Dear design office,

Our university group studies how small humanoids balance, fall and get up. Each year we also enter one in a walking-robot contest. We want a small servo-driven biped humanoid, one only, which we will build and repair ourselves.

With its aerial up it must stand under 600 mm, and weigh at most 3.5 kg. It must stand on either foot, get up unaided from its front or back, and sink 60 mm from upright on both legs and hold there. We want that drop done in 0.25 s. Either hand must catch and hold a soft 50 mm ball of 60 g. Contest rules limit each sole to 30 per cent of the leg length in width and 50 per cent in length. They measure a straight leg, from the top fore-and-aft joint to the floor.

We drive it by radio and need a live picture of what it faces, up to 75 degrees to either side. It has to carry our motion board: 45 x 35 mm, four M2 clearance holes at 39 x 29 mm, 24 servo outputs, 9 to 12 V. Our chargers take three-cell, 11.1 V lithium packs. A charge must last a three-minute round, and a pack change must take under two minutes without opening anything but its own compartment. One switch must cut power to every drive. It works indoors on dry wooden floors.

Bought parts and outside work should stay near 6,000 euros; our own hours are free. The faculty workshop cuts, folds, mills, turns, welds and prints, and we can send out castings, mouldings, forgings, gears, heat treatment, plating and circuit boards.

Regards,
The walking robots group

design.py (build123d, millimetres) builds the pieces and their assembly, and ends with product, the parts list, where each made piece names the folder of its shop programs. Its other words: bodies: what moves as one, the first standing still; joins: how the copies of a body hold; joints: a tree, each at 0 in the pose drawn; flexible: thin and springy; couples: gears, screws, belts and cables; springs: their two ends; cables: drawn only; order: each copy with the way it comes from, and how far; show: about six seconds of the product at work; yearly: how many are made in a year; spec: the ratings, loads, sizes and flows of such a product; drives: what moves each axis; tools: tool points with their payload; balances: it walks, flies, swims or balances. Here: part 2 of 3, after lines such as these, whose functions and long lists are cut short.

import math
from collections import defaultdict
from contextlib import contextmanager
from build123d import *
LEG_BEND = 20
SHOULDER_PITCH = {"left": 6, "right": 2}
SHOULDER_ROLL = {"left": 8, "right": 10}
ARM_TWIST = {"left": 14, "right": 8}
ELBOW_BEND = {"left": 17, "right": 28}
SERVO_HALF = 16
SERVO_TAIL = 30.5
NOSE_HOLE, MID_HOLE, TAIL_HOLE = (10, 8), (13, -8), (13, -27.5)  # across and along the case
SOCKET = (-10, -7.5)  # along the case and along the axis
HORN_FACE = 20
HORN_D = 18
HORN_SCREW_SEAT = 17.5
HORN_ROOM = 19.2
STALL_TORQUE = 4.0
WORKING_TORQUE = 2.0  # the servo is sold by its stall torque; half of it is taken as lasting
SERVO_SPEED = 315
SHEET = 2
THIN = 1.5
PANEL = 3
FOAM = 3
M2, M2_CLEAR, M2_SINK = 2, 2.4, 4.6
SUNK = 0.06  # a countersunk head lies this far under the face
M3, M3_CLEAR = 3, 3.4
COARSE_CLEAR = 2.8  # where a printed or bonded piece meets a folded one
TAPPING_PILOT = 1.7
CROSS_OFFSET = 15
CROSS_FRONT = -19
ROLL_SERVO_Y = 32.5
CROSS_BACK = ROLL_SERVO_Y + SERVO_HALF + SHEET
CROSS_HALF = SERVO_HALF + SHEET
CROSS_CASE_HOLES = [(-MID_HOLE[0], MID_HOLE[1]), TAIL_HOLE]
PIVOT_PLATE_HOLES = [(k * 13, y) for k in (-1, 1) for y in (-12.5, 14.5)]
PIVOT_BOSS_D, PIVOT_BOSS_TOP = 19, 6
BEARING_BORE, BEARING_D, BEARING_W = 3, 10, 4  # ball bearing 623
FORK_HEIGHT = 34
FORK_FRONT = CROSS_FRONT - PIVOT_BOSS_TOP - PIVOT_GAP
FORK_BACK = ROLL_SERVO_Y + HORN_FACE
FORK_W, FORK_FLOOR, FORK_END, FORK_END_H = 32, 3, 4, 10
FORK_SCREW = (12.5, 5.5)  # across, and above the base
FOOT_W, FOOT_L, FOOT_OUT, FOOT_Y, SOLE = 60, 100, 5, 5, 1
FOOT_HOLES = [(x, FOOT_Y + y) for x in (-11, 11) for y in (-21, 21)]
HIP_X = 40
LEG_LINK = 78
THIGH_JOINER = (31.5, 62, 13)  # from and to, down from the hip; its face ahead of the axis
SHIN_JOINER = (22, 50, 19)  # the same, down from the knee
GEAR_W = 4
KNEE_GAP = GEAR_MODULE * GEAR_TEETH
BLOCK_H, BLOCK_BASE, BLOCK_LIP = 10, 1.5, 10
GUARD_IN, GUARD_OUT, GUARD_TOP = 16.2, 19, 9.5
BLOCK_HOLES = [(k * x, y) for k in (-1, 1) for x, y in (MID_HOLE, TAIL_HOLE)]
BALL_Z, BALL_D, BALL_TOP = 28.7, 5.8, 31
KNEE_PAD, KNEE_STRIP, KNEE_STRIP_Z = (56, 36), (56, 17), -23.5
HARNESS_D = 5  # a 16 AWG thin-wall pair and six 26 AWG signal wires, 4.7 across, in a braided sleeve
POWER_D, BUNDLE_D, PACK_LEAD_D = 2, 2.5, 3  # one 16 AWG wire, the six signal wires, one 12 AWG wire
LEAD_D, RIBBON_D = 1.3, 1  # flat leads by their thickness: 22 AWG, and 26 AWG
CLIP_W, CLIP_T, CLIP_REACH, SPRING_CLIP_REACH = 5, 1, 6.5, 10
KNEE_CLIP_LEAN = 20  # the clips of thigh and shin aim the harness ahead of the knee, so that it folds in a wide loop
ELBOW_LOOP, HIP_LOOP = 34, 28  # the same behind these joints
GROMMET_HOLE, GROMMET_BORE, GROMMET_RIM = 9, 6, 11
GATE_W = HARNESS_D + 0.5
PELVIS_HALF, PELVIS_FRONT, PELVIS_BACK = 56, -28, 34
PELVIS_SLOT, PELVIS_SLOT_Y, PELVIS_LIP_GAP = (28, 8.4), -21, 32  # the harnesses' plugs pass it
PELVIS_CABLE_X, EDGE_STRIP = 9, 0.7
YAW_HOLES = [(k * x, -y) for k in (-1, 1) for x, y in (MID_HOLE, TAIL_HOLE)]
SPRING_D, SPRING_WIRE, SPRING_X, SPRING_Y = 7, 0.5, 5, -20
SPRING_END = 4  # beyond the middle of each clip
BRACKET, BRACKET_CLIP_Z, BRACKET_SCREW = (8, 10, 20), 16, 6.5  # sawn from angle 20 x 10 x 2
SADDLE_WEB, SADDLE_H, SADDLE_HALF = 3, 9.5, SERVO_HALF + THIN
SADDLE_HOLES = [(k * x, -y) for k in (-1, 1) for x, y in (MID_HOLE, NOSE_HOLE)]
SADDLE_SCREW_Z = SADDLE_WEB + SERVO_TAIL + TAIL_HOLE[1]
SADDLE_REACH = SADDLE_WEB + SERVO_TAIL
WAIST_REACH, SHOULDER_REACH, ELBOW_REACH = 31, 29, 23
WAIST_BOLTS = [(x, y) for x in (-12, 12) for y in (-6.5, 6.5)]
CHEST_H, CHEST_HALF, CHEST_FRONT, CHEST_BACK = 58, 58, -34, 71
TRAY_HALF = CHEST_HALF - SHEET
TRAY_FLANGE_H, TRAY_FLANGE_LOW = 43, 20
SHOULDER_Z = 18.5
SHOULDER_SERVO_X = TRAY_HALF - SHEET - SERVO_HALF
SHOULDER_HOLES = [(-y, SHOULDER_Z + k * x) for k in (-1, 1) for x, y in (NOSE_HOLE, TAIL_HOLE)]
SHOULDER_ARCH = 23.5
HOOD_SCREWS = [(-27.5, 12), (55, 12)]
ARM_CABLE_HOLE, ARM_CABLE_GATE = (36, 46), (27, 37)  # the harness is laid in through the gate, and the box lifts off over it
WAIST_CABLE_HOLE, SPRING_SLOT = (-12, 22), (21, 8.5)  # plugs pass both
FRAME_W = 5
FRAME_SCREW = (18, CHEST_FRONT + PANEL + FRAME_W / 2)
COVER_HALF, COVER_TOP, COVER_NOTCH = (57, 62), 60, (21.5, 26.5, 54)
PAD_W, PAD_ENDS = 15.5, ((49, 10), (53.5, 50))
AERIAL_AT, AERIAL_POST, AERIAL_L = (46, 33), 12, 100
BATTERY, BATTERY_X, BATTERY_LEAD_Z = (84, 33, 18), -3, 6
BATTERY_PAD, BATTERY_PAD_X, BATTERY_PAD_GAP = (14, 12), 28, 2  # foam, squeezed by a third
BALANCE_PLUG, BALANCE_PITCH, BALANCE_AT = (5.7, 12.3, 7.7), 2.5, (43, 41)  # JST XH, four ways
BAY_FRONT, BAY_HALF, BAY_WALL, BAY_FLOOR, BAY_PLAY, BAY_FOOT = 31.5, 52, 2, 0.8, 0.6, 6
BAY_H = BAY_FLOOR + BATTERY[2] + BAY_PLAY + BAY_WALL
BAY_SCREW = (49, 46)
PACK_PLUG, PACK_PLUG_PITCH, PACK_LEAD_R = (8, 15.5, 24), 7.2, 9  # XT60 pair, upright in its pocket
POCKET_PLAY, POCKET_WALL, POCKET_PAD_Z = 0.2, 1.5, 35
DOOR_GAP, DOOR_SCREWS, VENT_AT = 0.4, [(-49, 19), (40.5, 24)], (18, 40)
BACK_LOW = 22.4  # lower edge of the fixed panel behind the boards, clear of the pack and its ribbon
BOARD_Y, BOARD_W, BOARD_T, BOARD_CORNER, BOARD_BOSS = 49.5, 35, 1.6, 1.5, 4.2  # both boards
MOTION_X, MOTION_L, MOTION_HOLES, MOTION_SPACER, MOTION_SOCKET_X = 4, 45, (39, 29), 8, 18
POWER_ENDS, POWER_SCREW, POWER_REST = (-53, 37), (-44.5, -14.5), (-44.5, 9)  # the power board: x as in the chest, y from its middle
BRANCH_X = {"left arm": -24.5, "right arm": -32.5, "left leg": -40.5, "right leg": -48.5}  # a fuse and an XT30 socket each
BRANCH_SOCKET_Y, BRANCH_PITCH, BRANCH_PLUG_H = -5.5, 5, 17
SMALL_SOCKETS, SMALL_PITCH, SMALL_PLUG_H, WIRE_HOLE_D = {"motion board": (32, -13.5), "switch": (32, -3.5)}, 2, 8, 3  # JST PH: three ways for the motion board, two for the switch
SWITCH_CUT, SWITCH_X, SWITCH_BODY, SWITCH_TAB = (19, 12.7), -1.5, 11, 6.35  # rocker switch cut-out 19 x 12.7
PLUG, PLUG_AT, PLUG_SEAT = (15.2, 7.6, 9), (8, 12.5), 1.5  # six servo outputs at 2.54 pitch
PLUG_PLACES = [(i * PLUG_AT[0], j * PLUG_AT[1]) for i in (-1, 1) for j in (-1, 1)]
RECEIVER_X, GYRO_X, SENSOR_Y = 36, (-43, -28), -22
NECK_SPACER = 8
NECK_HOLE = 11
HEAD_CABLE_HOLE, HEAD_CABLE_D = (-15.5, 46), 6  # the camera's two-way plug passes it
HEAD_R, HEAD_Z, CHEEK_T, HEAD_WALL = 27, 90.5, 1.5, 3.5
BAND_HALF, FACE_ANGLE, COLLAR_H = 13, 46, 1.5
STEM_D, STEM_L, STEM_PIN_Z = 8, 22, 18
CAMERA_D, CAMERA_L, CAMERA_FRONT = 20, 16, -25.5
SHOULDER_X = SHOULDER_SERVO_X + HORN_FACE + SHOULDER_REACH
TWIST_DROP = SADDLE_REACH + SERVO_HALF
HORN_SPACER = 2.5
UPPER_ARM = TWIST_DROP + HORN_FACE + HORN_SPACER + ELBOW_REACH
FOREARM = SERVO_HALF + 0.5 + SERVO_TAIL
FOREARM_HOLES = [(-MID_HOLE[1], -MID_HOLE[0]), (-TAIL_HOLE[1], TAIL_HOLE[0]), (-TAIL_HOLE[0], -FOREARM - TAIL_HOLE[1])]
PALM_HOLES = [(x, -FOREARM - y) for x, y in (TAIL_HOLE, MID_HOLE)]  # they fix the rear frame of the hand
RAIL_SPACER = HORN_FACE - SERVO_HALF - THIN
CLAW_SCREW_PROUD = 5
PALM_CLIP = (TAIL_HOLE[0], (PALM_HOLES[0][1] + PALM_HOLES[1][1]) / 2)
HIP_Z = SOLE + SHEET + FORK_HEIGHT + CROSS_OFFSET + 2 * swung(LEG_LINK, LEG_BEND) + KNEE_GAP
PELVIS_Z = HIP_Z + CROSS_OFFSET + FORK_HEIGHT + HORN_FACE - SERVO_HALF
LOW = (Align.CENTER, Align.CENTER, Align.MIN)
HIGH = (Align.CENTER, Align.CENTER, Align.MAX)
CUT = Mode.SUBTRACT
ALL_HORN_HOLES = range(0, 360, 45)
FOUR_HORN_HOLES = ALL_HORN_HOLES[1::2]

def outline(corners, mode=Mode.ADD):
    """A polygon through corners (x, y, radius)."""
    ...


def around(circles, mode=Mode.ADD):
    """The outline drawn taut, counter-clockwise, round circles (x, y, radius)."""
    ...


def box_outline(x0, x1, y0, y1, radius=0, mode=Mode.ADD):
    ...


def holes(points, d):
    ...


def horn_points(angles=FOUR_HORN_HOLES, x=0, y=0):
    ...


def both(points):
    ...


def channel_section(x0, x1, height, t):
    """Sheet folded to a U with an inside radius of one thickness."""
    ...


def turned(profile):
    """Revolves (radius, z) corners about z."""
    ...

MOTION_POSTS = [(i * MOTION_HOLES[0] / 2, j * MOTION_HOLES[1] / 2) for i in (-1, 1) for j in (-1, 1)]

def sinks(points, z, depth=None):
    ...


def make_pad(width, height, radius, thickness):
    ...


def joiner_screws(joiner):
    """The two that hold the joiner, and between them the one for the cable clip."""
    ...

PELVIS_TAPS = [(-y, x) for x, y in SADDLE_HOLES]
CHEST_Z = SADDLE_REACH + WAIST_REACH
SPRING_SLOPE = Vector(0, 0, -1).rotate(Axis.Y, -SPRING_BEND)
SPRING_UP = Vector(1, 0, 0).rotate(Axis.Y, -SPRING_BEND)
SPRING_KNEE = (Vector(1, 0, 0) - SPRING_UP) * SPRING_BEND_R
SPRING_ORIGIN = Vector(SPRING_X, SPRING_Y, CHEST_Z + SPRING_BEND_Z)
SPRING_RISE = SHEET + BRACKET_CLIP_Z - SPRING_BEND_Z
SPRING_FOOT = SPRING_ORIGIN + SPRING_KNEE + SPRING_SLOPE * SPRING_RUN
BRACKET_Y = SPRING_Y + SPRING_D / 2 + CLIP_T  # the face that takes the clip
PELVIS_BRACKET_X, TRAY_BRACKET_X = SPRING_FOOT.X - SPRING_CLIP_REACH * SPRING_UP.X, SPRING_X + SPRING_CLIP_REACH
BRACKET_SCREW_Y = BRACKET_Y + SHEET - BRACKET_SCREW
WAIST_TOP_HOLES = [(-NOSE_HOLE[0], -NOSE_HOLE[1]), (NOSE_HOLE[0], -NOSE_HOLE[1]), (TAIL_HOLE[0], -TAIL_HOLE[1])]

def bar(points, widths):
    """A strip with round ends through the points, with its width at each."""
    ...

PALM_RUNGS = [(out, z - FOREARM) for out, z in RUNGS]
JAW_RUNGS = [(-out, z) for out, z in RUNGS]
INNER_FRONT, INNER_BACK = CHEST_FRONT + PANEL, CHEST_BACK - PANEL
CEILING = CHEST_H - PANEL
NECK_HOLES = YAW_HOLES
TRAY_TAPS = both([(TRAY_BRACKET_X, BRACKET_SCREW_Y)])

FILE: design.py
def make_chest_tray():
    flat = TRAY_HALF - 2 * SHEET
    with BuildPart() as tray:
        with BuildSketch(Plane.XZ.offset(-INNER_BACK)):
            channel_section(-TRAY_HALF, TRAY_HALF, TRAY_FLANGE_H, SHEET)
        extrude(amount=INNER_BACK - INNER_FRONT)
        with BuildSketch(Plane.YZ):
            outline([(INNER_FRONT, 0, 0), (INNER_BACK, 0, 0), (INNER_BACK, TRAY_FLANGE_LOW, 3), (40, TRAY_FLANGE_LOW, 5), (31, TRAY_FLANGE_H, 4), (INNER_FRONT, TRAY_FLANGE_H, 4)])
            holes([(0, SHOULDER_Z)], HORN_ROOM)
            holes(SHOULDER_HOLES, M2_CLEAR)
            holes(HOOD_SCREWS, M2)
        extrude(amount=TRAY_HALF, both=True, mode=Mode.INTERSECT)
        with BuildSketch():
            box_outline(1 - flat, flat - 1, CHEST_FRONT - SHEET, CHEST_BACK, 1)
        extrude(amount=SHEET)
        with BuildSketch():
            with Locations(*WAIST_BOLTS):
                Circle(M3_CLEAR / 2)
            with Locations(*both([BAY_SCREW])):
                Circle(COARSE_CLEAR / 2)
            with Locations(*TRAY_TAPS):
                Circle(M2 / 2)
            with Locations(WAIST_CABLE_HOLE):
                Circle(GROMMET_HOLE / 2)
            with Locations((0, SPRING_Y)):
                RectangleRounded(*SPRING_SLOT, 2)
            with Locations(*both([(35, 10)])):
                RectangleRounded(18, 30, 4)  # air for the shoulder servos
        extrude(amount=SHEET, mode=CUT)
    return tray.part


def make_chest_top():
    with BuildPart() as panel:
        with BuildSketch():
            box_outline(-CHEST_HALF, CHEST_HALF, CHEST_FRONT, CHEST_BACK)
            holes([(0, 0)], NECK_HOLE)
            holes(NECK_HOLES, M2_CLEAR)
            holes([AERIAL_AT], 4.3)
            holes([HEAD_CABLE_HOLE], HEAD_CABLE_D)
            with Locations((SWITCH_X, BOARD_Y)):
                Rectangle(*SWITCH_CUT, mode=CUT)
        extrude(amount=PANEL)
        sinks(both([FRAME_SCREW]), PANEL)
    return panel.part


def make_chest_frame():
    """Bonded under the top, it makes a rebate for the sides, the front and the fixed back, and a stop for the door."""
    with BuildPart() as frame:
        with BuildSketch():
            box_outline(-TRAY_HALF, TRAY_HALF, INNER_FRONT, INNER_BACK)
            box_outline(FRAME_W - TRAY_HALF, TRAY_HALF - FRAME_W, INNER_FRONT + FRAME_W, INNER_BACK - FRAME_W, 3, CUT)
            holes(both([FRAME_SCREW]), M2)
        extrude(amount=PANEL)
    return frame.part


def make_chest_side():
    with BuildPart() as panel:
        with BuildSketch():
            back = SERVO_TAIL + 1
            outline([(CHEST_FRONT, SHEET, 0), (-SHOULDER_ARCH, SHEET, 0), (-SHOULDER_ARCH, SHOULDER_Z + SHOULDER_ARCH, 14), (back, SHOULDER_Z + SHOULDER_ARCH, 8),
                     (back, SHEET, 0), (CHEST_BACK, SHEET, 0), (CHEST_BACK, CEILING, 0), (CHEST_FRONT, CEILING, 0)])
            holes(HOOD_SCREWS, COARSE_CLEAR)
            holes([ARM_CABLE_HOLE], GROMMET_HOLE)
            around([(*point, GATE_W / 2) for point in (ARM_CABLE_HOLE, ARM_CABLE_GATE)], CUT)
        extrude(amount=SHEET / 2, both=True)
    return panel.part


def make_chest_front():
    with BuildPart() as panel:
        with BuildSketch():
            box_outline(-TRAY_HALF, TRAY_HALF, SHEET, CEILING)
        extrude(amount=PANEL)
    return panel.part


def make_chest_back():
    """Covers the boards while the pack is changed, and lifts off with the chest box."""
    with BuildPart() as panel:
        with BuildSketch():
            box_outline(-TRAY_HALF, POWER_ENDS[1], BACK_LOW, CEILING)
            with Locations(*both([VENT_AT])):
                with GridLocations(7, 0, 5, 1):
                    SlotOverall(14, 3.5, rotation=90, mode=CUT)
        extrude(amount=PANEL)
    return panel.part


def make_back_door():
    """Low behind the pack, and full height at its plug."""
    half, low, high = TRAY_HALF - DOOR_GAP, SHEET + DOOR_GAP, CEILING - DOOR_GAP
    inner, ledge = POWER_ENDS[1] + DOOR_GAP, BACK_LOW - DOOR_GAP
    with BuildPart() as door:
        with BuildSketch():
            outline([(-half, low, 1), (half, low, 1), (half, high, 1), (inner, high, 1), (inner, ledge, 1), (-half, ledge, 1)])
            holes(DOOR_SCREWS, COARSE_CLEAR)
        extrude(amount=PANEL)
    return door.part


def make_chest_cover():
    inner, outer, floor = COVER_NOTCH
    with BuildPart() as cover:
        with BuildSketch():
            half = [(COVER_HALF[0], SHEET, 5), (COVER_HALF[1], COVER_TOP, 8), (outer, COVER_TOP - 1.5, 2), (inner, floor, 2)]
            outline(half + [(-x, y, r) for x, y, r in reversed(half)])
        extrude(amount=SHEET)
    return cover.part


def make_chest_pad():
    with BuildPart() as pad:
        with BuildSketch():
            bar(PAD_ENDS, (PAD_W, PAD_W))
        extrude(amount=FOAM / 2, both=True)
    return pad.part


def make_neck_spacer():
    with BuildPart() as spacer:
        with BuildSketch():
            box_outline(-SERVO_HALF - 2, SERVO_HALF + 2, 2, SERVO_TAIL + 2, 3)
            holes([(0, 0)], HORN_ROOM + 1)
            holes(NECK_HOLES, M2_CLEAR)
        extrude(amount=NECK_SPACER)
    return spacer.part


STACK_HOLES = [(MOTION_X + x, y) for x, y in MOTION_POSTS]
POWER_HOLES = [*STACK_HOLES, POWER_SCREW]
BATTERY_Y = INNER_BACK - BATTERY_PAD_GAP - BATTERY[1] / 2
BATTERY_END = BATTERY_X + BATTERY[0] / 2  # where its leads come out
PACK_PLUG_AT = (BATTERY_END + PACK_LEAD_R, INNER_BACK - BATTERY_PAD_GAP - PACK_PLUG[1] / 2, BATTERY_LEAD_Z + PACK_LEAD_R)
PACK_PADS = (PACK_PLUG_AT[0] - 2 * PACK_LEAD_R, PACK_PLUG_AT[1] - BOARD_Y)


def make_battery_bay():
    """Stands on the tray, holds the pack clear of the metal, and carries both boards. At its left end lie the pack's leads and the pocket for their plug."""
    right, left, roof = BATTERY_END - BATTERY[0] - BAY_PLAY, BATTERY_END + BAY_PLAY, BAY_H - BAY_WALL
    x, y, z = PACK_PLUG_AT
    inner, outer = x - PACK_PLUG[0] / 2 - POCKET_PLAY, x + PACK_PLUG[0] / 2 + POCKET_PLAY
    floor, ceiling, front = z - POCKET_PLAY, z + PACK_PLUG[2] + POCKET_PLAY, y - PACK_PLUG[1] / 2
    under, foot = floor - BAY_WALL, BAY_HALF - BAY_FOOT
    with BuildPart() as bay:
        with BuildSketch(Plane.XZ.offset(-INNER_BACK)):
            outline([(u, v, 0) for u, v in [(-BAY_HALF, 0), (right, 0), (right, roof), (left, roof), (left, under), (inner, under), (inner, BAY_H), (-BAY_HALF, BAY_H)]])
            outline([(u, v, 0) for u, v in [(foot, 0), (BAY_HALF, 0), (outer + POCKET_WALL, 2.5), (outer + POCKET_WALL, under), (outer, under), (outer, BAY_FOOT), (foot, BAY_FOOT)]])
        extrude(amount=INNER_BACK - BAY_FRONT)
        with BuildSketch():
            box_outline(right, foot, BAY_FRONT, INNER_BACK)
        extrude(amount=BAY_FLOOR)
        with BuildSketch():
            box_outline(-BAY_HALF, BAY_HALF, BAY_FRONT, BATTERY_Y - BATTERY[1] / 2)
        extrude(amount=BAY_H)
        with BuildSketch(Plane.XY.offset(under)):
            box_outline(inner - POCKET_WALL, outer + POCKET_WALL, front - BAY_WALL, INNER_BACK - FOAM)
        extrude(amount=ceiling + BAY_WALL - under)
        with BuildSketch(Plane.XZ.offset(-INNER_BACK)):
            box_outline(POWER_ENDS[1] + 0.5, inner, roof, DOOR_SCREWS[1][1] - SHEET + 3)  # boss for a door screw
        extrude(amount=8)
        with BuildSketch(Plane.XZ.offset(-INNER_BACK)):
            box_outline(inner, outer, floor, ceiling)
        extrude(amount=INNER_BACK - front, mode=CUT)
        with BuildSketch(Plane.XY.offset(under)):
            with Locations((x, INNER_BACK)):
                SlotOverall(2 * (INNER_BACK - front - 1.5), PACK_LEAD_D + 1.5, rotation=90)  # the leads pass through both ledges
        extrude(amount=ceiling + BAY_WALL - under, mode=CUT)
        with Locations((0, BOARD_Y, BAY_H)):
            with Locations(*POWER_HOLES, POWER_REST):
                Cylinder(2.6, BOARD_BOSS, align=LOW)
            with Locations(*[(u, v, BOARD_BOSS) for u, v in POWER_HOLES]):
                Cylinder(TAPPING_PILOT / 2, BOARD_BOSS + BAY_WALL - BAY_FLOOR, align=HIGH, mode=CUT)  # blind, so that no screw meets the pack
        with Locations(*both([BAY_SCREW])):
            Cylinder(TAPPING_PILOT / 2, BAY_FOOT, align=LOW, mode=CUT)
        with BuildSketch(Plane.XZ.offset(-INNER_BACK)):
            with Locations(*[(u, v - SHEET) for u, v in DOOR_SCREWS]):
                Circle(1.5)  # for an M2 heat-set insert
        extrude(amount=6, mode=CUT)
    return bay.part


def make_battery_pad():
    return make_pad(*BATTERY_PAD, 2, FOAM)


def make_power_board():
    with BuildPart() as board:
        with BuildSketch():
            box_outline(*POWER_ENDS, -BOARD_W / 2, BOARD_W / 2, BOARD_CORNER)
            holes(POWER_HOLES, M2_CLEAR)
            with Locations(PACK_PADS):
                with GridLocations(0, PACK_PLUG_PITCH, 1, 2):
                    Circle(WIRE_HOLE_D / 2, mode=CUT)
        extrude(amount=BOARD_T)
    return board.part


# ---------------------------------------------------------------- head
NECK_SERVO_Z = CEILING - NECK_SPACER - SERVO_HALF
STEM_FOOT = NECK_SERVO_Z + HORN_FACE - HEAD_Z
HEAD_PIN_SEAT = 7
HEAD_SCREW_ROOM, HEAD_SCREW_WALL, HEAD_SCREW_NOTCH = 4.8, 1.5, 9  # round the cross screw's head, and how far behind the stem that opens downward


def make_neck_stem():
    with BuildPart() as stem:
        r = STEM_D / 2
        turned([(0, 0), (HORN_D / 2 + 0.5, 0), (HORN_D / 2 + 0.5, SHEET), (r, SHEET), (r, STEM_L - 0.5), (r - 0.5, STEM_L), (0, STEM_L)])
        with Locations(*horn_points()):
            Cylinder(M2_CLEAR / 2, SHEET, align=LOW, mode=CUT)
        with Locations((0, 0, STEM_PIN_Z)):
            Cylinder(M2 / 2, STEM_D, rotation=(90, 0, 0), mode=CUT)
    return stem.part


def cheek(inside, outside, gap):
    """The skin between two radii that lies beyond the middle band and outside the round face."""
    reach = 2 * HEAD_R
    with BuildPart() as skin:
        Sphere(outside, rotation=(0, -90, 0))
        Sphere(inside, rotation=(0, -90, 0), mode=CUT)
        split(bisect_by=Plane.YZ.offset(BAND_HALF + gap))
        with Locations((0, 1.5 * gap, 0)):
            Cone(0, reach * math.tan(math.radians(FACE_ANGLE)), reach, rotation=(90, 0, 90), align=LOW, mode=CUT)
    return skin.part


def make_head_cheek():
    with BuildPart() as cover:
        add(cheek(HEAD_R - CHEEK_T + 0.05, HEAD_R, 0.2))
    return cover.part


def make_head_shell():
    recess = cheek(HEAD_R - CHEEK_T, HEAD_R + 1, 0)
    floor, screw_z = -HEAD_R - COLLAR_H, STEM_FOOT + STEM_PIN_Z
    with BuildPart() as shell:
        Sphere(HEAD_R, rotation=(0, -90, 0))
        with BuildSketch(Plane.YZ):  # raised key along the crown
            with BuildLine():
                arc = CenterArc((0, 0), HEAD_R + 0.8, 98, 44)
                Polyline(arc @ 0, (0, 0), arc @ 1)
            make_face()
        extrude(amount=6.5, both=True)
        add(recess, mode=CUT)
        add(mirror(recess, Plane.YZ, mode=Mode.PRIVATE), mode=CUT)
        with BuildPart(mode=CUT):
            Sphere(HEAD_R - HEAD_WALL, rotation=(0, -90, 0))
            with Locations((0, 0, screw_z)):
                Cylinder(HEAD_SCREW_ROOM / 2 + HEAD_SCREW_WALL, HEAD_R, rotation=(-90, 0, 0), align=LOW, mode=CUT)  # leaves a boss round the cross screw
        with Locations((0, 2, 0)):
            Cylinder(12, 2 * HEAD_R, rotation=(0, 90, 0), mode=CUT)  # openings under the cheeks
        with BuildSketch(Plane.XZ.offset(-CAMERA_FRONT - CAMERA_L - 2)):
            Circle(CAMERA_D / 2 + 1.8)
        extrude(amount=CAMERA_L + 0.5)  # sleeve for the camera
        with Locations((0, 0, floor)):
            Cylinder(HEAD_PIN_SEAT, STEM_FOOT + STEM_L + 2 - floor, align=LOW)  # collar under the chin, and socket for the stem
        with BuildSketch(Plane.XZ.offset(-CAMERA_FRONT - CAMERA_L)):
            Circle(CAMERA_D / 2 + 0.1)
        extrude(amount=HEAD_R, mode=CUT)
        with BuildSketch(Plane.XZ.offset(-CAMERA_FRONT - 1)):
            Circle(HEAD_R)
        extrude(amount=HEAD_R, mode=CUT)
        Cylinder(5, -CAMERA_FRONT, rotation=(90, 0, 0), align=LOW, mode=CUT)
        with Locations((0, 0, STEM_FOOT + STEM_L)):
            Cylinder(STEM_D / 2 + 0.1, STEM_L, align=HIGH, mode=CUT)
        with Locations((0, 0, screw_z)):
            Cylinder(M2_CLEAR / 2, HEAD_R, rotation=(-90, 0, 0), align=LOW, mode=CUT)
            with Locations((0, HEAD_PIN_SEAT - 0.5, 0)):
                Cylinder(HEAD_SCREW_ROOM / 2, HEAD_R, rotation=(-90, 0, 0), align=LOW, mode=CUT)
            with Locations((0, HEAD_SCREW_NOTCH, 0)):
                Box(HEAD_SCREW_ROOM, HEAD_R, HEAD_R, align=(Align.CENTER, Align.MIN, Align.MAX), mode=CUT)  # open below, where the ball would run out to a feather edge
        with Locations((0, 0, -8)):
            Cylinder(HEAD_CABLE_D / 2, HEAD_R, rotation=(-90, 0, 0), align=LOW, mode=CUT)
    return shell.part


# ---------------------------------------------------------------- placing
X, Y, Z = Vector(1, 0, 0), Vector(0, 1, 0), Vector(0, 0, 1)
SIDES = {"left": 1, "right": -1}
places, bodies, clip_eyes = defaultdict(list), defaultdict(list), {}
joints, drives, joins, couples, tools, cables, springs = [], [], [], [], [], [], []
order = []
open_steps = [order]


class Link:
    """A body and its frame. Sizes are given for the left limb; side = -1 mirrors them."""

    def __init__(self, name, frame, side=1):
        self.name, self.frame, self.side = name, frame, side

    def point(self, *xyz):
        x, y, z = Vector(*xyz)
        return (self.frame * Pos(self.side * x, y, z)).position

    def way(self, *xyz):
        return self.point(*xyz) - self.frame.position

    def at(self, origin, x=None, y=None, z=None):
        """A place from its origin and two of its axes."""
        x, y, z = (None if v is None else self.way(v) for v in (x, y, z))
        return Plane(self.point(origin), y.cross(z) if x is None else x, x.cross(y) if z is None else z).location

    def next(self, name, origin, turn=(0, 0, 0), side=None):
        side = side or self.side
        return Link(name, self.frame * Pos(side * origin[0], *origin[1:]) * Rot(turn[0], side * turn[1], side * turn[2]), side)


def listed(vector):
    return [round(v, 4) + 0.0 for v in vector]


def copy_of(piece, link, place):
    places[piece].append(place)
    bodies[link.name].append(f"{piece}-{len(places[piece])}")
    return bodies[link.name][-1]


def step(names, way=None, **words):
    open_steps[-1].append({"put": list(names), **({} if way is None else {"from": listed(way), "travel": 150}), **words})


def put(piece, link, place, way=None, **words):
    name = copy_of(piece, link, place)
    step([name], None if way is None else link.way(way), **words)
    return name


@contextmanager
def group(name):
    open_steps.append([])
    yield
    steps = open_steps.pop()
    order.append({"group": name, "steps": steps})


def screws(piece, link, points, way):
    """Screws whose heads bear at the points and look along the way. Those in metal are set with thread locker."""
    across = Y if abs(way.Y) < 0.5 else Z
    step([copy_of(piece, link, link.at(point, y=across, z=way)) for point in points], link.way(way), travel=25)


def clip(link, point, way, toward, screw, run=-Z):
    """A cable clip at the point, on a screw that holds nothing else; the harness runs through its eye."""
    put("Cable clip", link, link.at(point, x=toward, z=way), way, travel=25)
    screws(screw, link, [Vector(point) + way * 2 * CLIP_T], way)
    clip_eyes[link.name] = Vector(point) + toward * CLIP_REACH + way * (HARNESS_D / 2 + CLIP_T), run


class Servo:
    """A servo whose case lies on one link and whose horn is on the next; it makes a driven hinge."""

    def __init__(self, case, output, origin, out, nose):
        self.case, self.output = case, output
        self.place = case.at(origin, y=nose, z=out)
        self.centre, self.out = self.place.position, case.way(out)
        mark = output.way(Z if abs(output.way(Z).dot(self.out)) < 0.5 else Y)
        self.horn = {face: Plane(self.centre, mark, self.out * face).location for face in (1, -1)}

    def fit(self, way=None, free_horn=False, horn_screw=True, **words):
        self.parts = [copy_of("Servo case", self.case, self.place), copy_of("Servo horn", self.output, self.horn[1])]
        name = self.parts[0].replace(" case-", " ").lower()
        with group(name):
            step(self.parts)
            if horn_screw:
                step([copy_of("Screw M3x6", self.output, self.horn[1] * Pos(0, 0, HORN_SCREW_SEAT))], self.out, travel=25)
            if free_horn:
                step([copy_of("Free horn", self.output, self.horn[-1])], -self.out, travel=25)
                step([copy_of("Idler screw", self.case, self.horn[-1])], -self.out, travel=25)
        step(["@" + name], None if way is None else self.case.way(way), **words)
        return self

    def screw_on(self, face=1, through=SHEET, piece="Screw M2x5", angles=FOUR_HORN_HOLES):
        """Screws the next link to the driven horn (face 1) or the free horn (face -1). Waist, hips and ankles take all eight screws, which grip past the stall torque."""
        step([copy_of(piece, self.output, self.horn[face] * Pos(x, y, HORN_FACE + through)) for x, y in horn_points(angles)], self.out * face, travel=25)

    def drive(self, name, parent, child, axis, limits, stance=0):
        hinge(name, parent, child, self.centre, axis, limits, stance)
        drives.append({"joint": name, "by": self.parts, "rated": WORKING_TORQUE, "peak": STALL_TORQUE, "speed": SERVO_SPEED})

    def socket(self, toward, reach=4.2):
        """The floor of the socket on the flank that faces that way, and a corner so far out from it."""
        flank = math.copysign(1, self.place.x_axis.direction.dot(self.case.way(toward)))
        return [(self.case.name, (self.place * Pos(flank * (SERVO_HALF - 2.9 + out), *SOCKET)).position) for out in (0, reach)]


def hinge(name, parent, child, at, axis, limits, stance=0):
    """The limits are the controller's, counted from straight and upright; it also keeps the limbs from meeting each other."""
    joints.append({"name": name, "type": "hinge", "on": parent.name, "moves": child.name, "at": listed(at), "axis": listed(axis), "range": [v - stance for v in limits]})


def cross_unit(cross, pitch_link, roll_link, out):
    """Pitch servo, roll servo, their side plates and the front bearing; out is the side of the pitch horn.
    The pitch servo's flat lead is plugged in before the pivot plate goes on, and ends outside in a plug of its own."""
    with group(cross.name):
        pitch = Servo(cross, pitch_link, (0, 0, 0), X * out, Z).fit(free_horn=True)
        roll = Servo(cross, roll_link, (0, ROLL_SERVO_Y, -CROSS_OFFSET), Y, -Z)
        for k, piece in ((-1, "Cross side"), (1, "Cross side mirrored")):
            put(piece, cross, cross.at((k * CROSS_HALF, 0, 0), x=Y, z=X * -k), X * k)
            screws("Screw M2x6", cross, [(k * CROSS_HALF, y, z) for y, z in CROSS_CASE_HOLES], X * k)
            if k < 0:
                roll.fit(X)
            screws("Screw M2x6", cross, [(k * x, CROSS_BACK, -y - CROSS_OFFSET) for x, y in (MID_HOLE, TAIL_HOLE)], Y)
        front = cross.at((0, CROSS_FRONT, -CROSS_OFFSET), y=Z, z=-Y)
        plate = put("Pivot plate", cross, front, -Y)
        screws("Sunk screw M2x4", cross, [(x, CROSS_FRONT - SHEET + SUNK, z - CROSS_OFFSET) for x, z in PIVOT_PLATE_HOLES], -Y)
        seat = front * Pos(0, 0, PIVOT_BOSS_TOP - BEARING_W)
        outer, inner = copy_of("Bearing outer ring", cross, seat), copy_of("Bearing inner ring", roll_link, seat)
        step([outer, inner], cross.way(-Y))
        joins.append([outer, plate, "press"])
    return pitch, roll


def fork_arms(fork, roll):
    """The two T-shaped arms of a fork, whose origin is under its base."""
    put("Horn arm", fork, fork.at((0, FORK_BACK + SHEET / 2, FORK_HEIGHT), y=Z, z=Y), Y)
    roll.screw_on(angles=ALL_HORN_HOLES)
    with group(fork.name + " pivot"):
        arm = put("Pivot arm", fork, fork.at((0, FORK_FRONT - SHEET / 2, FORK_HEIGHT), y=Z, z=-Y))
        pin = put("Pivot pin", fork, fork.at((0, FORK_FRONT - SHEET, FORK_HEIGHT), y=Z, z=-Y), -Y)
    step([f"@{fork.name} pivot"], fork.way(-Y))
    joins.append([pin, arm, "press"])


def fork_screws(fork):
    for y, way in ((FORK_FRONT - SHEET + SUNK, -Y), (FORK_BACK + SHEET - SUNK, Y)):
        screws("Sunk screw M2x6", fork, [(x, y, z) for x, z in both([FORK_SCREW])], way)


def build_leg(side, hip_fork):
    s = SIDES[side]
    hip = Link(f"{side} hip cross", Pos(s * HIP_X, 0, HIP_Z) * Rot(0, 180, 0))
    thigh = Link(f"{side} thigh", Pos(s * HIP_X, 0, HIP_Z) * Rot(-LEG_BEND, 0, 0), s)
    knee = thigh.next(f"{side} knee", (0, 0, -LEG_LINK), (LEG_BEND, 0, 0))
    shin = knee.next(f"{side} shin", (0, 0, -KNEE_GAP), (LEG_BEND, 0, 0))
    ankle = shin.next(f"{side} ankle cross", (0, 0, -LEG_LINK), (-LEG_BEND, 0, 0), side=1)
    foot = ankle.next(f"{side} foot", (0, 0, -CROSS_OFFSET - FORK_HEIGHT), side=s)
    hip_pitch, hip_roll = cross_unit(hip, thigh, hip_fork, -s)
    ankle_pitch, ankle_roll = cross_unit(ankle, shin, foot, s)

    with group(foot.name):
        put("Fork base", foot, foot.at((0, 0, 0), y=Y, z=Z))
        plate = put("Foot plate", foot, foot.at((FOOT_OUT, FOOT_Y, -SHEET), x=X, z=Z), -Z)
        screws("Sunk screw M2x5", foot, [(x, y, SUNK - SHEET) for x, y in FOOT_HOLES], -Z)
        joins.append([put("Sole", foot, foot.at((FOOT_OUT, FOOT_Y, -SHEET - SOLE), x=X, z=Z), -Z), plate, "glue"])

    with group(f"{side} leg"):
        knee_servo = Servo(knee, thigh, (0, 0, 0), X, Z).fit(free_horn=True, horn_screw=False)
        blocks = []
        for k, kind in ((1, "tall"), (-1, "low")):
            blocks.append(put(f"{side.title()} {kind} knee block", knee, knee.at((k * SERVO_HALF, 0, 0), y=Z, z=X * k), X * k))
            screws("Screw M2x6", knee, [(k * (SERVO_HALF + BLOCK_BASE), y, z) for y, z in BLOCK_HOLES], X * k)
            put("Knee horn", shin, shin.at((0, 0, 0), y=Z, z=X * k), X * k)
        put("Washer M3", knee, knee.at((-HORN_FACE, 0, -KNEE_GAP), y=Z, z=-X), -X)
        screws("Screw M3x4", knee, [(-HORN_FACE - 0.5, 0, -KNEE_GAP)], -X)

        gears, outside = [], HORN_FACE + SHEET
        limbs = ((thigh, "Thigh", THIGH_JOINER, -LEG_LINK, hip, hip_pitch, Z), (shin, "Shin", SHIN_JOINER, 0, ankle, ankle_pitch, Y))
        for link, name, sizes, knee_z, cross, pitch, tooth in limbs:
            put(f"{name} plate", link, link.at((HORN_FACE + SHEET / 2, 0, 0), x=Y, y=Z), X)
            gears.append(put("Knee gear", link, link.at((outside, 0, knee_z), x=tooth, z=X), X))
            screws("Sunk screw M2x8", link, [(outside + GEAR_W - SUNK, y, z) for y, z in horn_points(y=knee_z)], X)
            put(f"{name} joiner", link, link.at((0, -sizes[2], -(sizes[0] + sizes[1]) / 2), y=Z, z=-Y), -Y)
            screws("Screw M2x6", link, [(outside, y, z) for y, z in joiner_screws(sizes)], X)
            step(["@" + cross.name], link.way(-X))
            pitch.screw_on(angles=ALL_HORN_HOLES)
            put(f"{name} plate", link, link.at((-HORN_FACE - SHEET / 2, 0, 0), x=Y, y=Z), -X)
            pitch.screw_on(-1)
            first, middle, last = ((-outside, y, z) for y, z in joiner_screws(sizes))
            screws("Screw M2x6", link, [first, last], -X)
            lean = -KNEE_CLIP_LEAN if link is thigh else KNEE_CLIP_LEAN
            clip(link, middle, -X, Y.rotate(Axis.X, lean), "Screw M2x8", run=-Z.rotate(Axis.X, lean))
            screws("Screw M2x5" if link is thigh else "Screw M2x4", link, [(-outside, y, z) for y, z in horn_points(y=knee_z)], -X)

        upper, lower = (knee.at((0, 0, z), y=Z, z=X) for z in (0, -KNEE_GAP))
        put("Horn sleeve", thigh, upper, X)
        step([copy_of("Pull link", knee, upper), copy_of("Link ball", thigh, upper), copy_of("Link ball", knee, lower)], knee.way(X))
        screws("Screw M3x20", thigh, [(BALL_TOP, 0, -LEG_LINK)], X)
        screws("Screw M3x14", knee, [(BALL_TOP, 0, -KNEE_GAP)], X)
        if side == "right":
            pad = put("Knee pad", knee, knee.at((0, -GUARD_OUT, GUARD_TOP - KNEE_PAD[1] / 2), y=Z, z=-Y), -Y)
            strip = put("Knee strip", knee, knee.at((0, -GUARD_OUT - FOAM, KNEE_STRIP_Z), y=Z, z=-Y), -Y)
            joins.extend([[pad, blocks[0], "glue"], [pad, blocks[1], "glue"], [strip, pad, "glue"]])  # self-adhesive
        fork_arms(hip_fork, hip_roll)
        fork_arms(foot, ankle_roll)
        step(["@" + foot.name], -Z)
        fork_screws(foot)
    step([f"@{side} leg"], -Z)
    fork_screws(hip_fork)

    hip_roll.drive(f"{side} hip roll", hip_fork, hip, Y * -s, (-15, 60))
    hip_pitch.drive(f"{side} hip pitch", hip, thigh, X, (-100, 45), -LEG_BEND)
    knee_servo.drive(f"{side} upper knee", thigh, knee, X, (0, 80), LEG_BEND)
    hinge(f"{side} lower knee", knee, shin, shin.point(0, 0, 0), X, (0, 80), LEG_BEND)
    couples.append({"follows": f"{side} lower knee", "drive": f"{side} upper knee", "ratio": 1, "between": gears[::-1]})
    ankle_pitch.drive(f"{side} ankle pitch", shin, ankle, X, (-70, 70), -LEG_BEND)
    ankle_roll.drive(f"{side} ankle roll", ankle, foot, Y * -s, (-30, 30))
    return dict(hip=hip, thigh=thigh, knee=knee, shin=shin, ankle=ankle, hip_roll=hip_roll, hip_pitch=hip_pitch, knee_servo=knee_servo, ankle_pitch=ankle_pitch, ankle_roll=ankle_roll)


SADDLE_SCREWS = {k: [(x, k * SADDLE_HALF, z) for x, z in both([(TAIL_HOLE[0], SADDLE_SCREW_Z)])] for k in (-1, 1)}

def build_arm(side, shoulder, pitch):
    s = SIDES[side]
    upper = shoulder.next(f"{side} upper arm", (0, 0, 0), (0, -SHOULDER_ROLL[side], 0))
    elbow = upper.next(f"{side} elbow yoke", (0, 0, -UPPER_ARM), (0, 0, -ARM_TWIST[side]))
    forearm = elbow.next(f"{side} forearm", (0, 0, 0), (-ELBOW_BEND[side], 0, 0))
    jaw = forearm.next(f"{side} jaw", (0, 0, -FOREARM))
    outside, cheek_x = HORN_FACE + SHEET, SERVO_HALF + THIN

    with group(forearm.name):
        bend = Servo(forearm, elbow, (0, 0, 0), X, -Y).fit(free_horn=True)
        claw = Servo(forearm, jaw, (0, 0, -FOREARM), X * s, -Z)
        for k in (1, -1):
            put("Forearm plate", forearm, forearm.at((k * (SERVO_HALF + THIN / 2), 0, 0), x=Y, y=Z), X * k)
            if k > 0:
                claw.fit(-X, free_horn=True)
            screws("Screw M2x6", forearm, [(k * cheek_x, y, z) for y, z in FOREARM_HOLES], X * k)
        for k in (1, -1):
            put("Rail spacer", forearm, forearm.at((k * (cheek_x + RAIL_SPACER / 2), 0, 0), x=Y, y=Z), X * k)
            put("Palm rail", forearm, forearm.at((k * (HORN_FACE + SHEET / 2), 0, 0), x=Y, y=Z), X * k)
            screws("Screw M2x10", forearm, [(k * outside, y, z) for y, z in PALM_HOLES], X * k)
            if k < 0:
                clip(forearm, (-outside, *PALM_CLIP), -X, -Y, "Screw M2x4")
            put("Jaw rail", jaw, jaw.at((k * (HORN_FACE + SHEET / 2), 0, 0), x=Y, y=Z), X * k)
            if k == s:  # long screws stand proud of the driven horn, and a nut on each clamps the rail
                step([copy_of("Nut M2", jaw, claw.horn[1] * Pos(x, y, outside)) for x, y in horn_points()], claw.out, travel=25)
                claw.screw_on(through=SHEET + CLAW_SCREW_PROUD, piece="Screw M2x10")
            else:
                claw.screw_on(-1)
            for link, rungs in ((forearm, PALM_RUNGS), (jaw, JAW_RUNGS)):
                if k > 0:
                    step([copy_of("Rung", link, link.at((0, y, z), y=Z, z=X)) for y, z in rungs], link.way(-X))
                screws("Screw M2x6", link, [(k * outside, y, z) for y, z in rungs], X * k)

    with group(f"{side} arm"):
        twist = Servo(upper, elbow, (0, 0, -TWIST_DROP), -Z, -Y).fit()
        put("Servo saddle", upper, upper.at((0, 0, -SADDLE_REACH), y=Y, z=Z), Z)
        screws("Sunk screw M2x8", upper, [(x, y, -SERVO_TAIL - SUNK) for x, y in SADDLE_HOLES], Z)
        roll = Servo(upper, shoulder, (0, 0, 0), -Y, Z).fit(Z, free_horn=True)
        for k, points in SADDLE_SCREWS.items():
            screws("Screw M2x6", upper, [(x, y, z - SADDLE_REACH) for x, y, z in points], Y * k)
        screws("Screw M2x4", upper, [(x, -SERVO_HALF, z) for x, z in (NOSE_HOLE, MID_HOLE)], -Y)
        clip(upper, (-TAIL_HOLE[0], -TAIL_HOLE[1], -SADDLE_REACH), Z, -X, "Screw M2x6", run=-Y)
        put("Horn spacer", elbow, elbow.at((0, 0, ELBOW_REACH), x=X, z=Z), -Z)
        put("Elbow yoke", elbow, elbow.at((0, 0, ELBOW_REACH), x=X, z=-Z), -Z)
        twist.screw_on(through=HORN_SPACER + SHEET, piece="Screw M2x8")
        step(["@" + forearm.name], elbow.way(-Z))
        bend.screw_on(1)
        bend.screw_on(-1)

    put("Shoulder yoke", shoulder, shoulder.at((-SHOULDER_REACH, 0, 0), x=Y, z=X), X)
    pitch.screw_on()
    step([f"@{side} arm"], shoulder.way(X))
    roll.screw_on(1, angles=[s * a for a in range(0, 181, 45)])
    roll.screw_on(-1)

    roll.drive(f"{side} shoulder roll", shoulder, upper, shoulder.way(Y) * -s, (-10, 150), SHOULDER_ROLL[side])
    twist.drive(f"{side} arm twist", upper, elbow, upper.way(Z) * -s, (-135, 135), ARM_TWIST[side])
    bend.drive(f"{side} elbow", elbow, forearm, elbow.way(X) * -s, (-12, 100), ELBOW_BEND[side])  # further back, the servo's tail meets the yoke
    claw.drive(f"{side} claw", forearm, jaw, forearm.way(X) * -s, (-30, 70))  # shut at -30
    tools.append({"on": f"Palm rail-{len(places['Palm rail'])}", "at": listed(forearm.point(0, *PALM_RUNGS[1])), "payload_kg": 0.06})
    return dict(shoulder=shoulder, upper=upper, elbow=elbow, forearm=forearm, roll=roll, twist=twist, bend=bend, claw=claw)


def spring_bracket(link, x, z, way=None, **words):
    put("Spring bracket", link, link.at((x, BRACKET_Y + SHEET, z), y=-Y, z=Z), way, **words)
    screws("Screw M2x4", link, [(x, BRACKET_SCREW_Y, z + SHEET)], Z)


# Pelvis, from the middle out
pelvis = Link("pelvis", Pos(0, 0, PELVIS_Z))
chest = pelvis.next("chest", (0, 0, CHEST_Z))
head = chest.next("head", (0, 0, HEAD_Z))
laps = {side: Link(pelvis.name, pelvis.frame, s) for side, s in SIDES.items()}
pelvis_plate = put("Pelvis plate", pelvis, pelvis.frame)
joins.append([put("Edge strip", pelvis, pelvis.frame * Pos(0, PELVIS_SLOT_Y, 0), Z), pelvis_plate, "snap"])
waist_seat = pelvis.frame * Rot(0, 0, 90)
put("Servo saddle", pelvis, waist_seat, Z)
screws("Sunk screw M2x5", pelvis, [(x, y, SADDLE_WEB - SUNK) for x, y in PELVIS_TAPS], Z)
waist = Servo(pelvis, chest, (0, 0, SADDLE_REACH), X, Z).fit(Z, free_horn=True)
for k, points in SADDLE_SCREWS.items():
    screws("Screw M2x6", Link(pelvis.name, waist_seat), points, Y * k)
put("Waist yoke", chest, chest.at((0, 0, 0), x=X, z=-Z), Z)
waist.screw_on(1, angles=ALL_HORN_HOLES)
waist.screw_on(-1)
waist.drive("waist", pelvis, chest, X, (-60, 60))
hip_forks, hip_yaws, waist_tops = {}, {}, []
for side, s in SIDES.items():
    spring_bracket(laps[side], PELVIS_BRACKET_X, 0, Z)
    half = Link(pelvis.name, pelvis.frame * Pos(s * HIP_X, 0, 0), s)
    fork = hip_forks[side] = half.next(f"{side} hip fork", (0, 0, SERVO_HALF - HORN_FACE), (0, 180, 0))
    yaw = hip_yaws[side] = Servo(half, fork, (0, 0, SERVO_HALF), -Z, -Y).fit(Z)
    screws("Sunk screw M2x6", half, [(x, y, SUNK - SHEET) for x, y in YAW_HOLES], -Z)
    waist_tops.append(put("Waist top", half, half.at((0, 0, 2 * SERVO_HALF + SHEET / 2), x=X, y=Y), Z))
    screws("Screw M2x6", half, [(x, y, 2 * SERVO_HALF + SHEET) for x, y in WAIST_TOP_HOLES], Z)
    joins.append([put("Thrust ring", half, half.frame * Pos(0, 0, -SHEET), -Z), pelvis_plate, "press"])
    put("Fork base", fork, fork.at((0, 0, 0), y=Y, z=Z), Z)
    yaw.screw_on(through=FORK_FLOOR, piece="Screw M2x6", angles=ALL_HORN_HOLES)
    yaw.drive(f"{side} hip yaw", pelvis, fork, Z * s, (-45, 45))

# Chest tray with shoulder servos and electrics
chest_halves = {side: Link(chest.name, chest.frame, s) for side, s in SIDES.items()}
shoulders, shoulder_pitches = {}, {}
POWER_TOP = SHEET + BAY_H + BOARD_BOSS + BOARD_T
MOTION_TOP = POWER_TOP + MOTION_SPACER + BOARD_T
with group("chest tray"):
    tray = put("Chest tray", chest, chest.frame)
    joins.append([put("Grommet", chest, chest.frame * Pos(*WAIST_CABLE_HOLE, SHEET), Z), tray, "snap"])
    for side, half in chest_halves.items():
        shoulders[side] = half.next(f"{side} shoulder", (SHOULDER_X, 0, SHOULDER_Z), (-SHOULDER_PITCH[side], 0, 0))
        pitch = shoulder_pitches[side] = Servo(half, shoulders[side], (SHOULDER_SERVO_X, 0, SHOULDER_Z), X, -Y).fit(path=[listed(half.way(-6, 0, 0)), [0, 0, 80]])
        screws("Screw M2x6", half, [(TRAY_HALF, y, z) for y, z in SHOULDER_HOLES], X)
        pitch.drive(f"{side} shoulder pitch", chest, shoulders[side], -X, (-135, 135), SHOULDER_PITCH[side])
        spring_bracket(half, TRAY_BRACKET_X, SHEET, path=[[0, 0, 2], [0, -1, 0], [0, 0, 60]])
    with group("battery bay"):
        bay = put("Battery bay", chest, chest.frame * Pos(0, 0, SHEET))
        for x, z in DOOR_SCREWS:
            joins.append([put("Insert M2", chest, chest.at((x, INNER_BACK, z), y=Z, z=Y), Y), bay, "press"])  # knurled and melted in
        put("Power board", chest, chest.frame * Pos(0, BOARD_Y, POWER_TOP - BOARD_T), Z)
        screws("Tapping screw", chest, [(POWER_SCREW[0], BOARD_Y + POWER_SCREW[1], POWER_TOP)], Z)
        step([copy_of("Board spacer", chest, chest.frame * Pos(x, BOARD_Y + y, POWER_TOP)) for x, y in STACK_HOLES], Z)
        motion_board = put("Motion board", chest, chest.frame * Pos(MOTION_X, BOARD_Y, MOTION_TOP - BOARD_T), Z)
        screws("Long tapping screw", chest, [(x, BOARD_Y + y, MOTION_TOP) for x, y in STACK_HOLES], Z)
        for x, y in PLUG_PLACES:
            joins.append([put("Signal plug", chest, chest.frame * Pos(MOTION_X + x, BOARD_Y + y, MOTION_TOP + PLUG_SEAT), Z), motion_board, "press"])  # held by its contacts
    step(["@battery bay"], Z)
    screws("Tapping screw", chest, [(x, y, 0) for x, y in both([BAY_SCREW])], -Z)
    for piece, x, turn in (("Receiver", RECEIVER_X, 0), ("Gyro", GYRO_X[0], 0), ("Gyro", GYRO_X[1], 90)):
        joins.append([put(piece, chest, chest.frame * Pos(x, SENSOR_Y, SHEET) * Rot(0, 0, turn), Z), tray, "glue"])  # double-sided foam tape
step(["@chest tray"], Z)
screws("Screw M3x10", chest, [(x, y, SHEET) for x, y in WAIST_BOLTS], Z)
for x, y in WAIST_BOLTS:
    put("Lock nut M3", chest, chest.at((x, y, -SHEET), x=X, z=-Z), path=[[0, 0, -7], [0, math.copysign(80, y), 0]])

# Each waist spring comes on its harness, which slides in it; a clip grips it at each end
for side, lap in laps.items():
    seats = ((chest_halves[side], Vector(TRAY_BRACKET_X, BRACKET_Y, SHEET + BRACKET_CLIP_Z), -X), (lap, Vector(PELVIS_BRACKET_X, BRACKET_Y, BRACKET_CLIP_Z), SPRING_UP))
    upper_clip, lower_clip = (put("Spring clip", link, link.at(point, x=toward, z=-Y), -Y) for link, point, toward in seats)
    spring = put("Waist spring", lap, lap.at(SPRING_ORIGIN, x=X, z=Z), in_place="threaded")
    for link, point, _ in seats:
        screws("Screw M2x4", link, [point - Y * 2 * CLIP_T], -Y)
    joins.append([lower_clip, spring, "clamp"])
    springs.append({"copy": spring, "from": [pelvis.name, listed(lap.point(SPRING_FOOT))], "to": [chest.name, listed(lap.point(SPRING_ORIGIN + Z * SPRING_RISE))]})
waist_front = put("Waist front", pelvis, pelvis.at((0, PELVIS_FRONT + SHEET, 0), y=Z, z=-Y), -Y)
joins.extend([waist_front, other, "glue"] for other in waist_tops)  # one cover, which comes off with its six screws

# Head, and the chest box that carries it
with group("head"):
    shell = put("Head shell", head, head.frame)
    eye = head.at((0, CAMERA_FRONT, 0), y=Z, z=-Y)
    camera = copy_of("Camera", head, eye)
    step([camera, copy_of("Lens", head, eye)], -Y)
    joins.append([camera, shell, "glue"])
    for k in (1, -1):
        joins.append([put("Head cheek", head, head.at((0, 0, 0), x=X * k, y=Y), X * k), shell, "glue"])
with group("neck"):
    neck = Servo(chest, head, (0, 0, NECK_SERVO_Z), Z, -Y).fit()
    put("Neck stem", head, head.frame * Pos(0, 0, STEM_FOOT), Z)
    neck.screw_on()
    neck.drive("neck", chest, head, Z, (-90, 90))
with group("chest lid"):
    top = put("Chest top", chest, chest.frame * Pos(0, 0, CEILING))
    frame = put("Chest frame", chest, chest.frame * Pos(0, 0, CEILING - PANEL), -Z)
    screws("Sunk screw M2x6", chest, [(x, y, CHEST_H - SUNK) for x, y in both([FRAME_SCREW])], Z)
    joins.append([frame, top, "glue"])
    joins.append([put("Neck spacer", chest, chest.frame * Pos(0, 0, CEILING - NECK_SPACER), -Z), top, "glue"])
    step(["@neck"], -Z)
    screws("Screw M2x16", chest, [(x, y, CHEST_H) for x, y in NECK_HOLES], Z)
    put("Aerial post", chest, chest.frame * Pos(*AERIAL_AT, CHEST_H), Z)
    put("Aerial nut", chest, chest.frame * Pos(*AERIAL_AT, CEILING - 2.2), -Z)
    joins.append([put("Aerial tube", chest, chest.frame * Pos(*AERIAL_AT, CHEST_H + AERIAL_POST), Z), "Aerial post-1", "press"])  # on a barbed spigot
    joins.append([put("Main switch", chest, chest.frame * Pos(SWITCH_X, BOARD_Y, CHEST_H) * Rot(0, 0, 180), Z), top, "snap"])
    step(["@head"], Z)
    screws("Screw M2x10", head, [(0, HEAD_PIN_SEAT - 0.5, STEM_FOOT + STEM_PIN_Z)], Y)
walls = []
for half in chest_halves.values():  # the box is bonded round the tray, which sets it square; afterwards it lifts off with these four screws
    walls.append(put("Chest side", half, half.at((TRAY_HALF + SHEET / 2, 0, 0), x=Y, y=Z), X))
    screws("Screw M2x4", half, [(CHEST_HALF, y, z) for y, z in HOOD_SCREWS], X)
    joins.append([put("Grommet", half, half.at((CHEST_HALF, *ARM_CABLE_HOLE), y=Z, z=X), X), walls[-1], "snap"])
front = put("Chest front", chest, chest.at((0, INNER_FRONT, 0), y=Z, z=-Y), -Y)
back = put("Chest back", chest, chest.at((0, CHEST_BACK, 0), y=Z, z=-Y), Y)
step(["@chest lid"], Z)
joins.extend([front, wall, "glue"] for wall in walls)
joins.append([back, walls[1], "glue"])  # it reaches the right side only; the door has the left
joins.extend([panel, other, "glue"] for panel in (front, back, *walls) for other in (top, frame))
cover = put("Chest cover", chest, chest.at((0, CHEST_FRONT, 0), y=Z, z=-Y), -Y)
joins.append([cover, front, "glue"])
for half in chest_halves.values():
    joins.append([put("Chest pad", half, half.at((0, CHEST_FRONT - SHEET - FOAM / 2, 0), x=X, y=Z), -Y), cover, "glue"])

legs = {side: build_leg(side, hip_forks[side]) for side in SIDES}
arms = {side: build_arm(side, shoulders[side], shoulder_pitches[side]) for side in SIDES}

PACK_Z = SHEET + BAY_FLOOR
with group("pack"):
    pack = copy_of("Battery", chest, chest.frame * Pos(BATTERY_X, BATTERY_Y, PACK_Z))
    step([pack, copy_of("Balance plug", chest, chest.frame * Pos(*BALANCE_AT, PACK_Z))])
    joins.append([put("Pull ribbon", chest, chest.frame * Pos(BATTERY_X, BATTERY_Y + BATTERY[1] / 2, PACK_Z + BATTERY[2]), Z), pack, "glue"])
step(["@pack"], Y)
step([copy_of(piece, chest, chest.frame * Pos(PACK_PLUG_AT) * Pos(0, 0, SHEET)) for piece in ("Battery socket", "Battery plug")], Y)  # mated outside the door
with group("door"):  # its pads press the pack and the plug against the front of the bay; with the door off, both lie free
    door = put("Back door", chest, chest.at((0, CHEST_BACK, 0), y=Z, z=-Y))
    for x, z, up in [*((BATTERY_X + k * BATTERY_PAD_X, PACK_Z + BATTERY[2] / 2, Z) for k in (-1, 1)), (PACK_PLUG_AT[0], POCKET_PAD_Z, X)]:
        joins.append([put("Battery pad", chest, chest.at((x, INNER_BACK, z), y=up, z=-Y), -Y), door, "glue"])
step(["@door"], Y)
screws("Screw M2x6", chest, [(x, CHEST_BACK, z) for x, z in DOOR_SCREWS], Y)


# ---------------------------------------------------------------- wiring
# Rails. A servo takes 1.8 A at its lasting torque and 3.6 A at stall; all 24 take 43 A and 86 A.
#   11.1 V (12.6 V charged), 91 A: pack, XT60 pair, 12 AWG leads, and on the power board two P-MOSFETs of 1.4 milliohm.
#     The main switch carries their gate current alone, and is the stop: it cuts every drive.
#   Four branches of six servos, 10.8 A lasting and 21.6 A at stall: each has a 20 A fuse, an XT30 (30 A peak) and a 16 AWG pair.
#   10 V, 0.2 A: a regulator on the power board, behind a fuse of its own, for the motion board. Near empty it follows the pack down,
#     and at 9.6 V the motion board crouches and lets the servos go. Its plug has three ways, the middle one empty, and the switch's has two:
#     it doesn't enter the switch's socket, and the switch's plug can't bridge its poles.
#   5 V, 0.15 A: the motion board's regulator, for receiver, gyros and camera, by its row of four sockets.
# Each servo holds its own driver and potentiometer. It takes power from its branch's pair, and one signal
# wire from the motion board, by a flat three-wire 22 AWG lead (7 A) that is spliced into the branch's harness.
#   Outputs 1-6 left leg, 7-12 right leg, 13-17 left arm and 18 neck, 19-23 right arm and 24 waist: one signal plug a branch.
#   Analogue inputs 1 and 2: pitch and roll gyro. Serial input: receiver, whose aerial runs up the pink tube.
# The leads of switch, neck and camera are long enough for the chest box to lift off, which lays the fuses open.
STRANDS = ((POWER_D, -1, -0.9), (POWER_D, 1, -0.9), (BUNDLE_D, 0, 1.1))  # plus, minus and signals: diameter and place in the harness
UNDER_TOP = CEILING - PANEL - 1


def via(link, *points):
    """Corners on a link."""
    return [(link.name, link.point(point)) for point in points]


def course(corners):
    """Stations (body, point, heading) of a cable that rounds each corner as widely as its neighbours leave room for."""
    legs = [b - a for (_, a), (_, b) in zip(corners, corners[1:])]
    ways = [leg.normalized() for leg in legs]
    turns = [0, *(math.tan(math.radians(a.get_angle(b)) / 2) for a, b in zip(ways, ways[1:])), 0]
    radii = [leg.length / max(a + b, 1e-3) for leg, a, b in zip(legs, turns, turns[1:])]
    stations = [(*corners[0], ways[0])]
    for k, (body, point) in enumerate(corners[1:-1]):
        reach = min(radii[k:k + 2]) * turns[k + 1]
        for station in ((body, point - ways[k] * reach, ways[k]), (body, point + ways[k + 1] * reach, ways[k + 1])):
            if (station[1] - stations[-1][1]).length > (0.5 if body == stations[-1][0] else 5):
                stations.append(station)
    if (corners[-1][1] - stations[-1][1]).length < 0.5:
        stations.pop()
    return stations + [(*corners[-1], ways[-1])]


def cable(d, stations, finish="black rubber"):
    cables.append({"d": d, "finish": finish, "through": [[body, listed(point), listed(heading)] for body, point, heading in stations]})


def harness(d, stations, *leads):
    """A trunk in lengths from splice to splice. Each lead is a link and corners; it ends at the trunk's nearest station on that link."""
    cuts = {0, len(stations) - 1}
    for link, corners in leads:
        splice = min((k for k, station in enumerate(stations) if station[0] == link.name), key=lambda k: (stations[k][1] - corners[-1][1]).length)
        cable(LEAD_D, course(corners + [stations[splice][:2]]))
        cuts.add(splice)
    for start, end in zip(sorted(cuts), sorted(cuts)[1:]):
        cable(d, stations[start:end + 1])


def eye(link, before, after):
    """Straight through a link's clip, from a corner so far before it to one so far after it."""
    middle, run = clip_eyes[link.name]
    return via(link, *(middle + run * along for along in (-CLIP_W / 2 - before, -CLIP_W / 2, CLIP_W / 2, CLIP_W / 2 + after)))


def upright(x, y, *heights):
    return via(chest, *((x, y, z) for z in heights))


def branch_socket(name, pole, height):
    """Pole -1 is the front pin."""
    return upright(BRANCH_X[name], BOARD_Y + BRANCH_SOCKET_Y + pole * BRANCH_PITCH / 2, POWER_TOP, POWER_TOP + BRANCH_PLUG_H, height)


def small_socket(name, height, pole=0):
    x, y = SMALL_SOCKETS[name]
    return upright(x + pole * SMALL_PITCH / 2, BOARD_Y + y, POWER_TOP, POWER_TOP + SMALL_PLUG_H, height)


def signal_plug(i, j):
    return upright(MOTION_X + i * PLUG_AT[0], BOARD_Y + j * PLUG_AT[1], MOTION_TOP + PLUG_SEAT + PLUG[2] - 4, UNDER_TOP)


def motion_socket(i, dy, height):
    """i = 1 is the supply socket, i = -1 the row of 5 V sockets."""
    return upright(MOTION_X + i * MOTION_SOCKET_X, BOARD_Y + dy, MOTION_TOP + 2.5, height)


def wire_leg(side, hip, thigh, knee, shin, ankle, hip_roll, hip_pitch, knee_servo, ankle_pitch, ankle_roll):
    s, half, lap = SIDES[side], chest_halves[side], laps[side]
    hip_side = Link(hip.name, hip.frame * Rot(0, 180, 0), s)
    ankle_side = Link(ankle.name, ankle.frame, s)
    spring_top, spring_end = SPRING_ORIGIN + Z * (SPRING_RISE + SPRING_END), SPRING_FOOT + SPRING_SLOPE * SPRING_END
    guarded = [(chest.name, lap.point(spring_top), -Z), (chest.name, lap.point(SPRING_ORIGIN), -Z),
               (pelvis.name, lap.point(SPRING_ORIGIN + SPRING_KNEE), lap.way(SPRING_SLOPE)), (pelvis.name, lap.point(SPRING_FOOT), lap.way(SPRING_SLOPE))]
    outlet = via(lap, (PELVIS_CABLE_X, PELVIS_SLOT_Y, -SHEET))
    turn = spring_end + SPRING_SLOPE * 3.5
    guarded += course(via(lap, spring_end, turn, (turn.X, SPRING_Y, 6.7), (PELVIS_CABLE_X, PELVIS_SLOT_Y, 7.5)) + outlet)
    for d, u, v in STRANDS:
        strand = [(body, point + Y * u + heading.cross(Y) * s * v, heading) for body, point, heading in guarded]
        x = BRANCH_X[f"{side} leg"]
        above = via(half, (SPRING_X + v, SPRING_Y + u, 49 + s + u))
        if d == POWER_D:
            cable(d, course(branch_socket(f"{side} leg", u, 53.3 + 0.7 * u) + via(chest, (x + 10, -18 + u, 50 + s + u)) + above + [strand[0][:2]]) + strand[1:])
        else:
            cable(RIBBON_D, course(signal_plug(s, 1) + via(half, (19.5 - s, 60, UNDER_TOP), (19.5 - s, 38, UNDER_TOP), (22, 30, 48), (22, -18, 44), (SPRING_X + v, SPRING_Y, 42)) + [strand[0][:2]]))
            cable(d, strand)
    harness(HARNESS_D, course(outlet + via(lap, (PELVIS_CABLE_X, PELVIS_SLOT_Y, -19)) + via(hip_side, (-28, HIP_LOOP, 32), (-28, HIP_LOOP, 0)) + eye(thigh, 12, 6)
                              + via(knee, (-32, -11, 9), (-32, -12, -32)) + eye(shin, 6, 6) + via(shin, (-29, -4, -62)) + via(ankle_side, (-27, 4, 2), (-27, 7, -8))),
            (pelvis, hip_yaws[side].socket(X, 5.5) + via(lap, (58.5, 0, 14), (58.5, -17, 12), (44, -17, 10), (PELVIS_CABLE_X + 1.5, -18, 10))),
            (hip, hip_roll.socket(X * s, 10) + via(hip_side, (-25, 12, 8), (-26, 10, -6))),
            (hip, hip_pitch.socket(-Y) + via(hip_side, (-7.5, -17.3, 34), (-23, -17.3, 34), (-24, -2, 18), (-26, 8, 0))),
            (knee, knee_servo.socket(Y, 8) + via(knee, (-35, 20, -10), (-35, 0, -12))),
            (ankle, ankle_pitch.socket(-Y) + via(ankle_side, (-7.5, -17.3, -34), (-23, -17.3, -34), (-26, 6, -18))),
            (ankle, ankle_roll.socket(X * -s, 10) + via(ankle_side, (-26, 14, -18))))
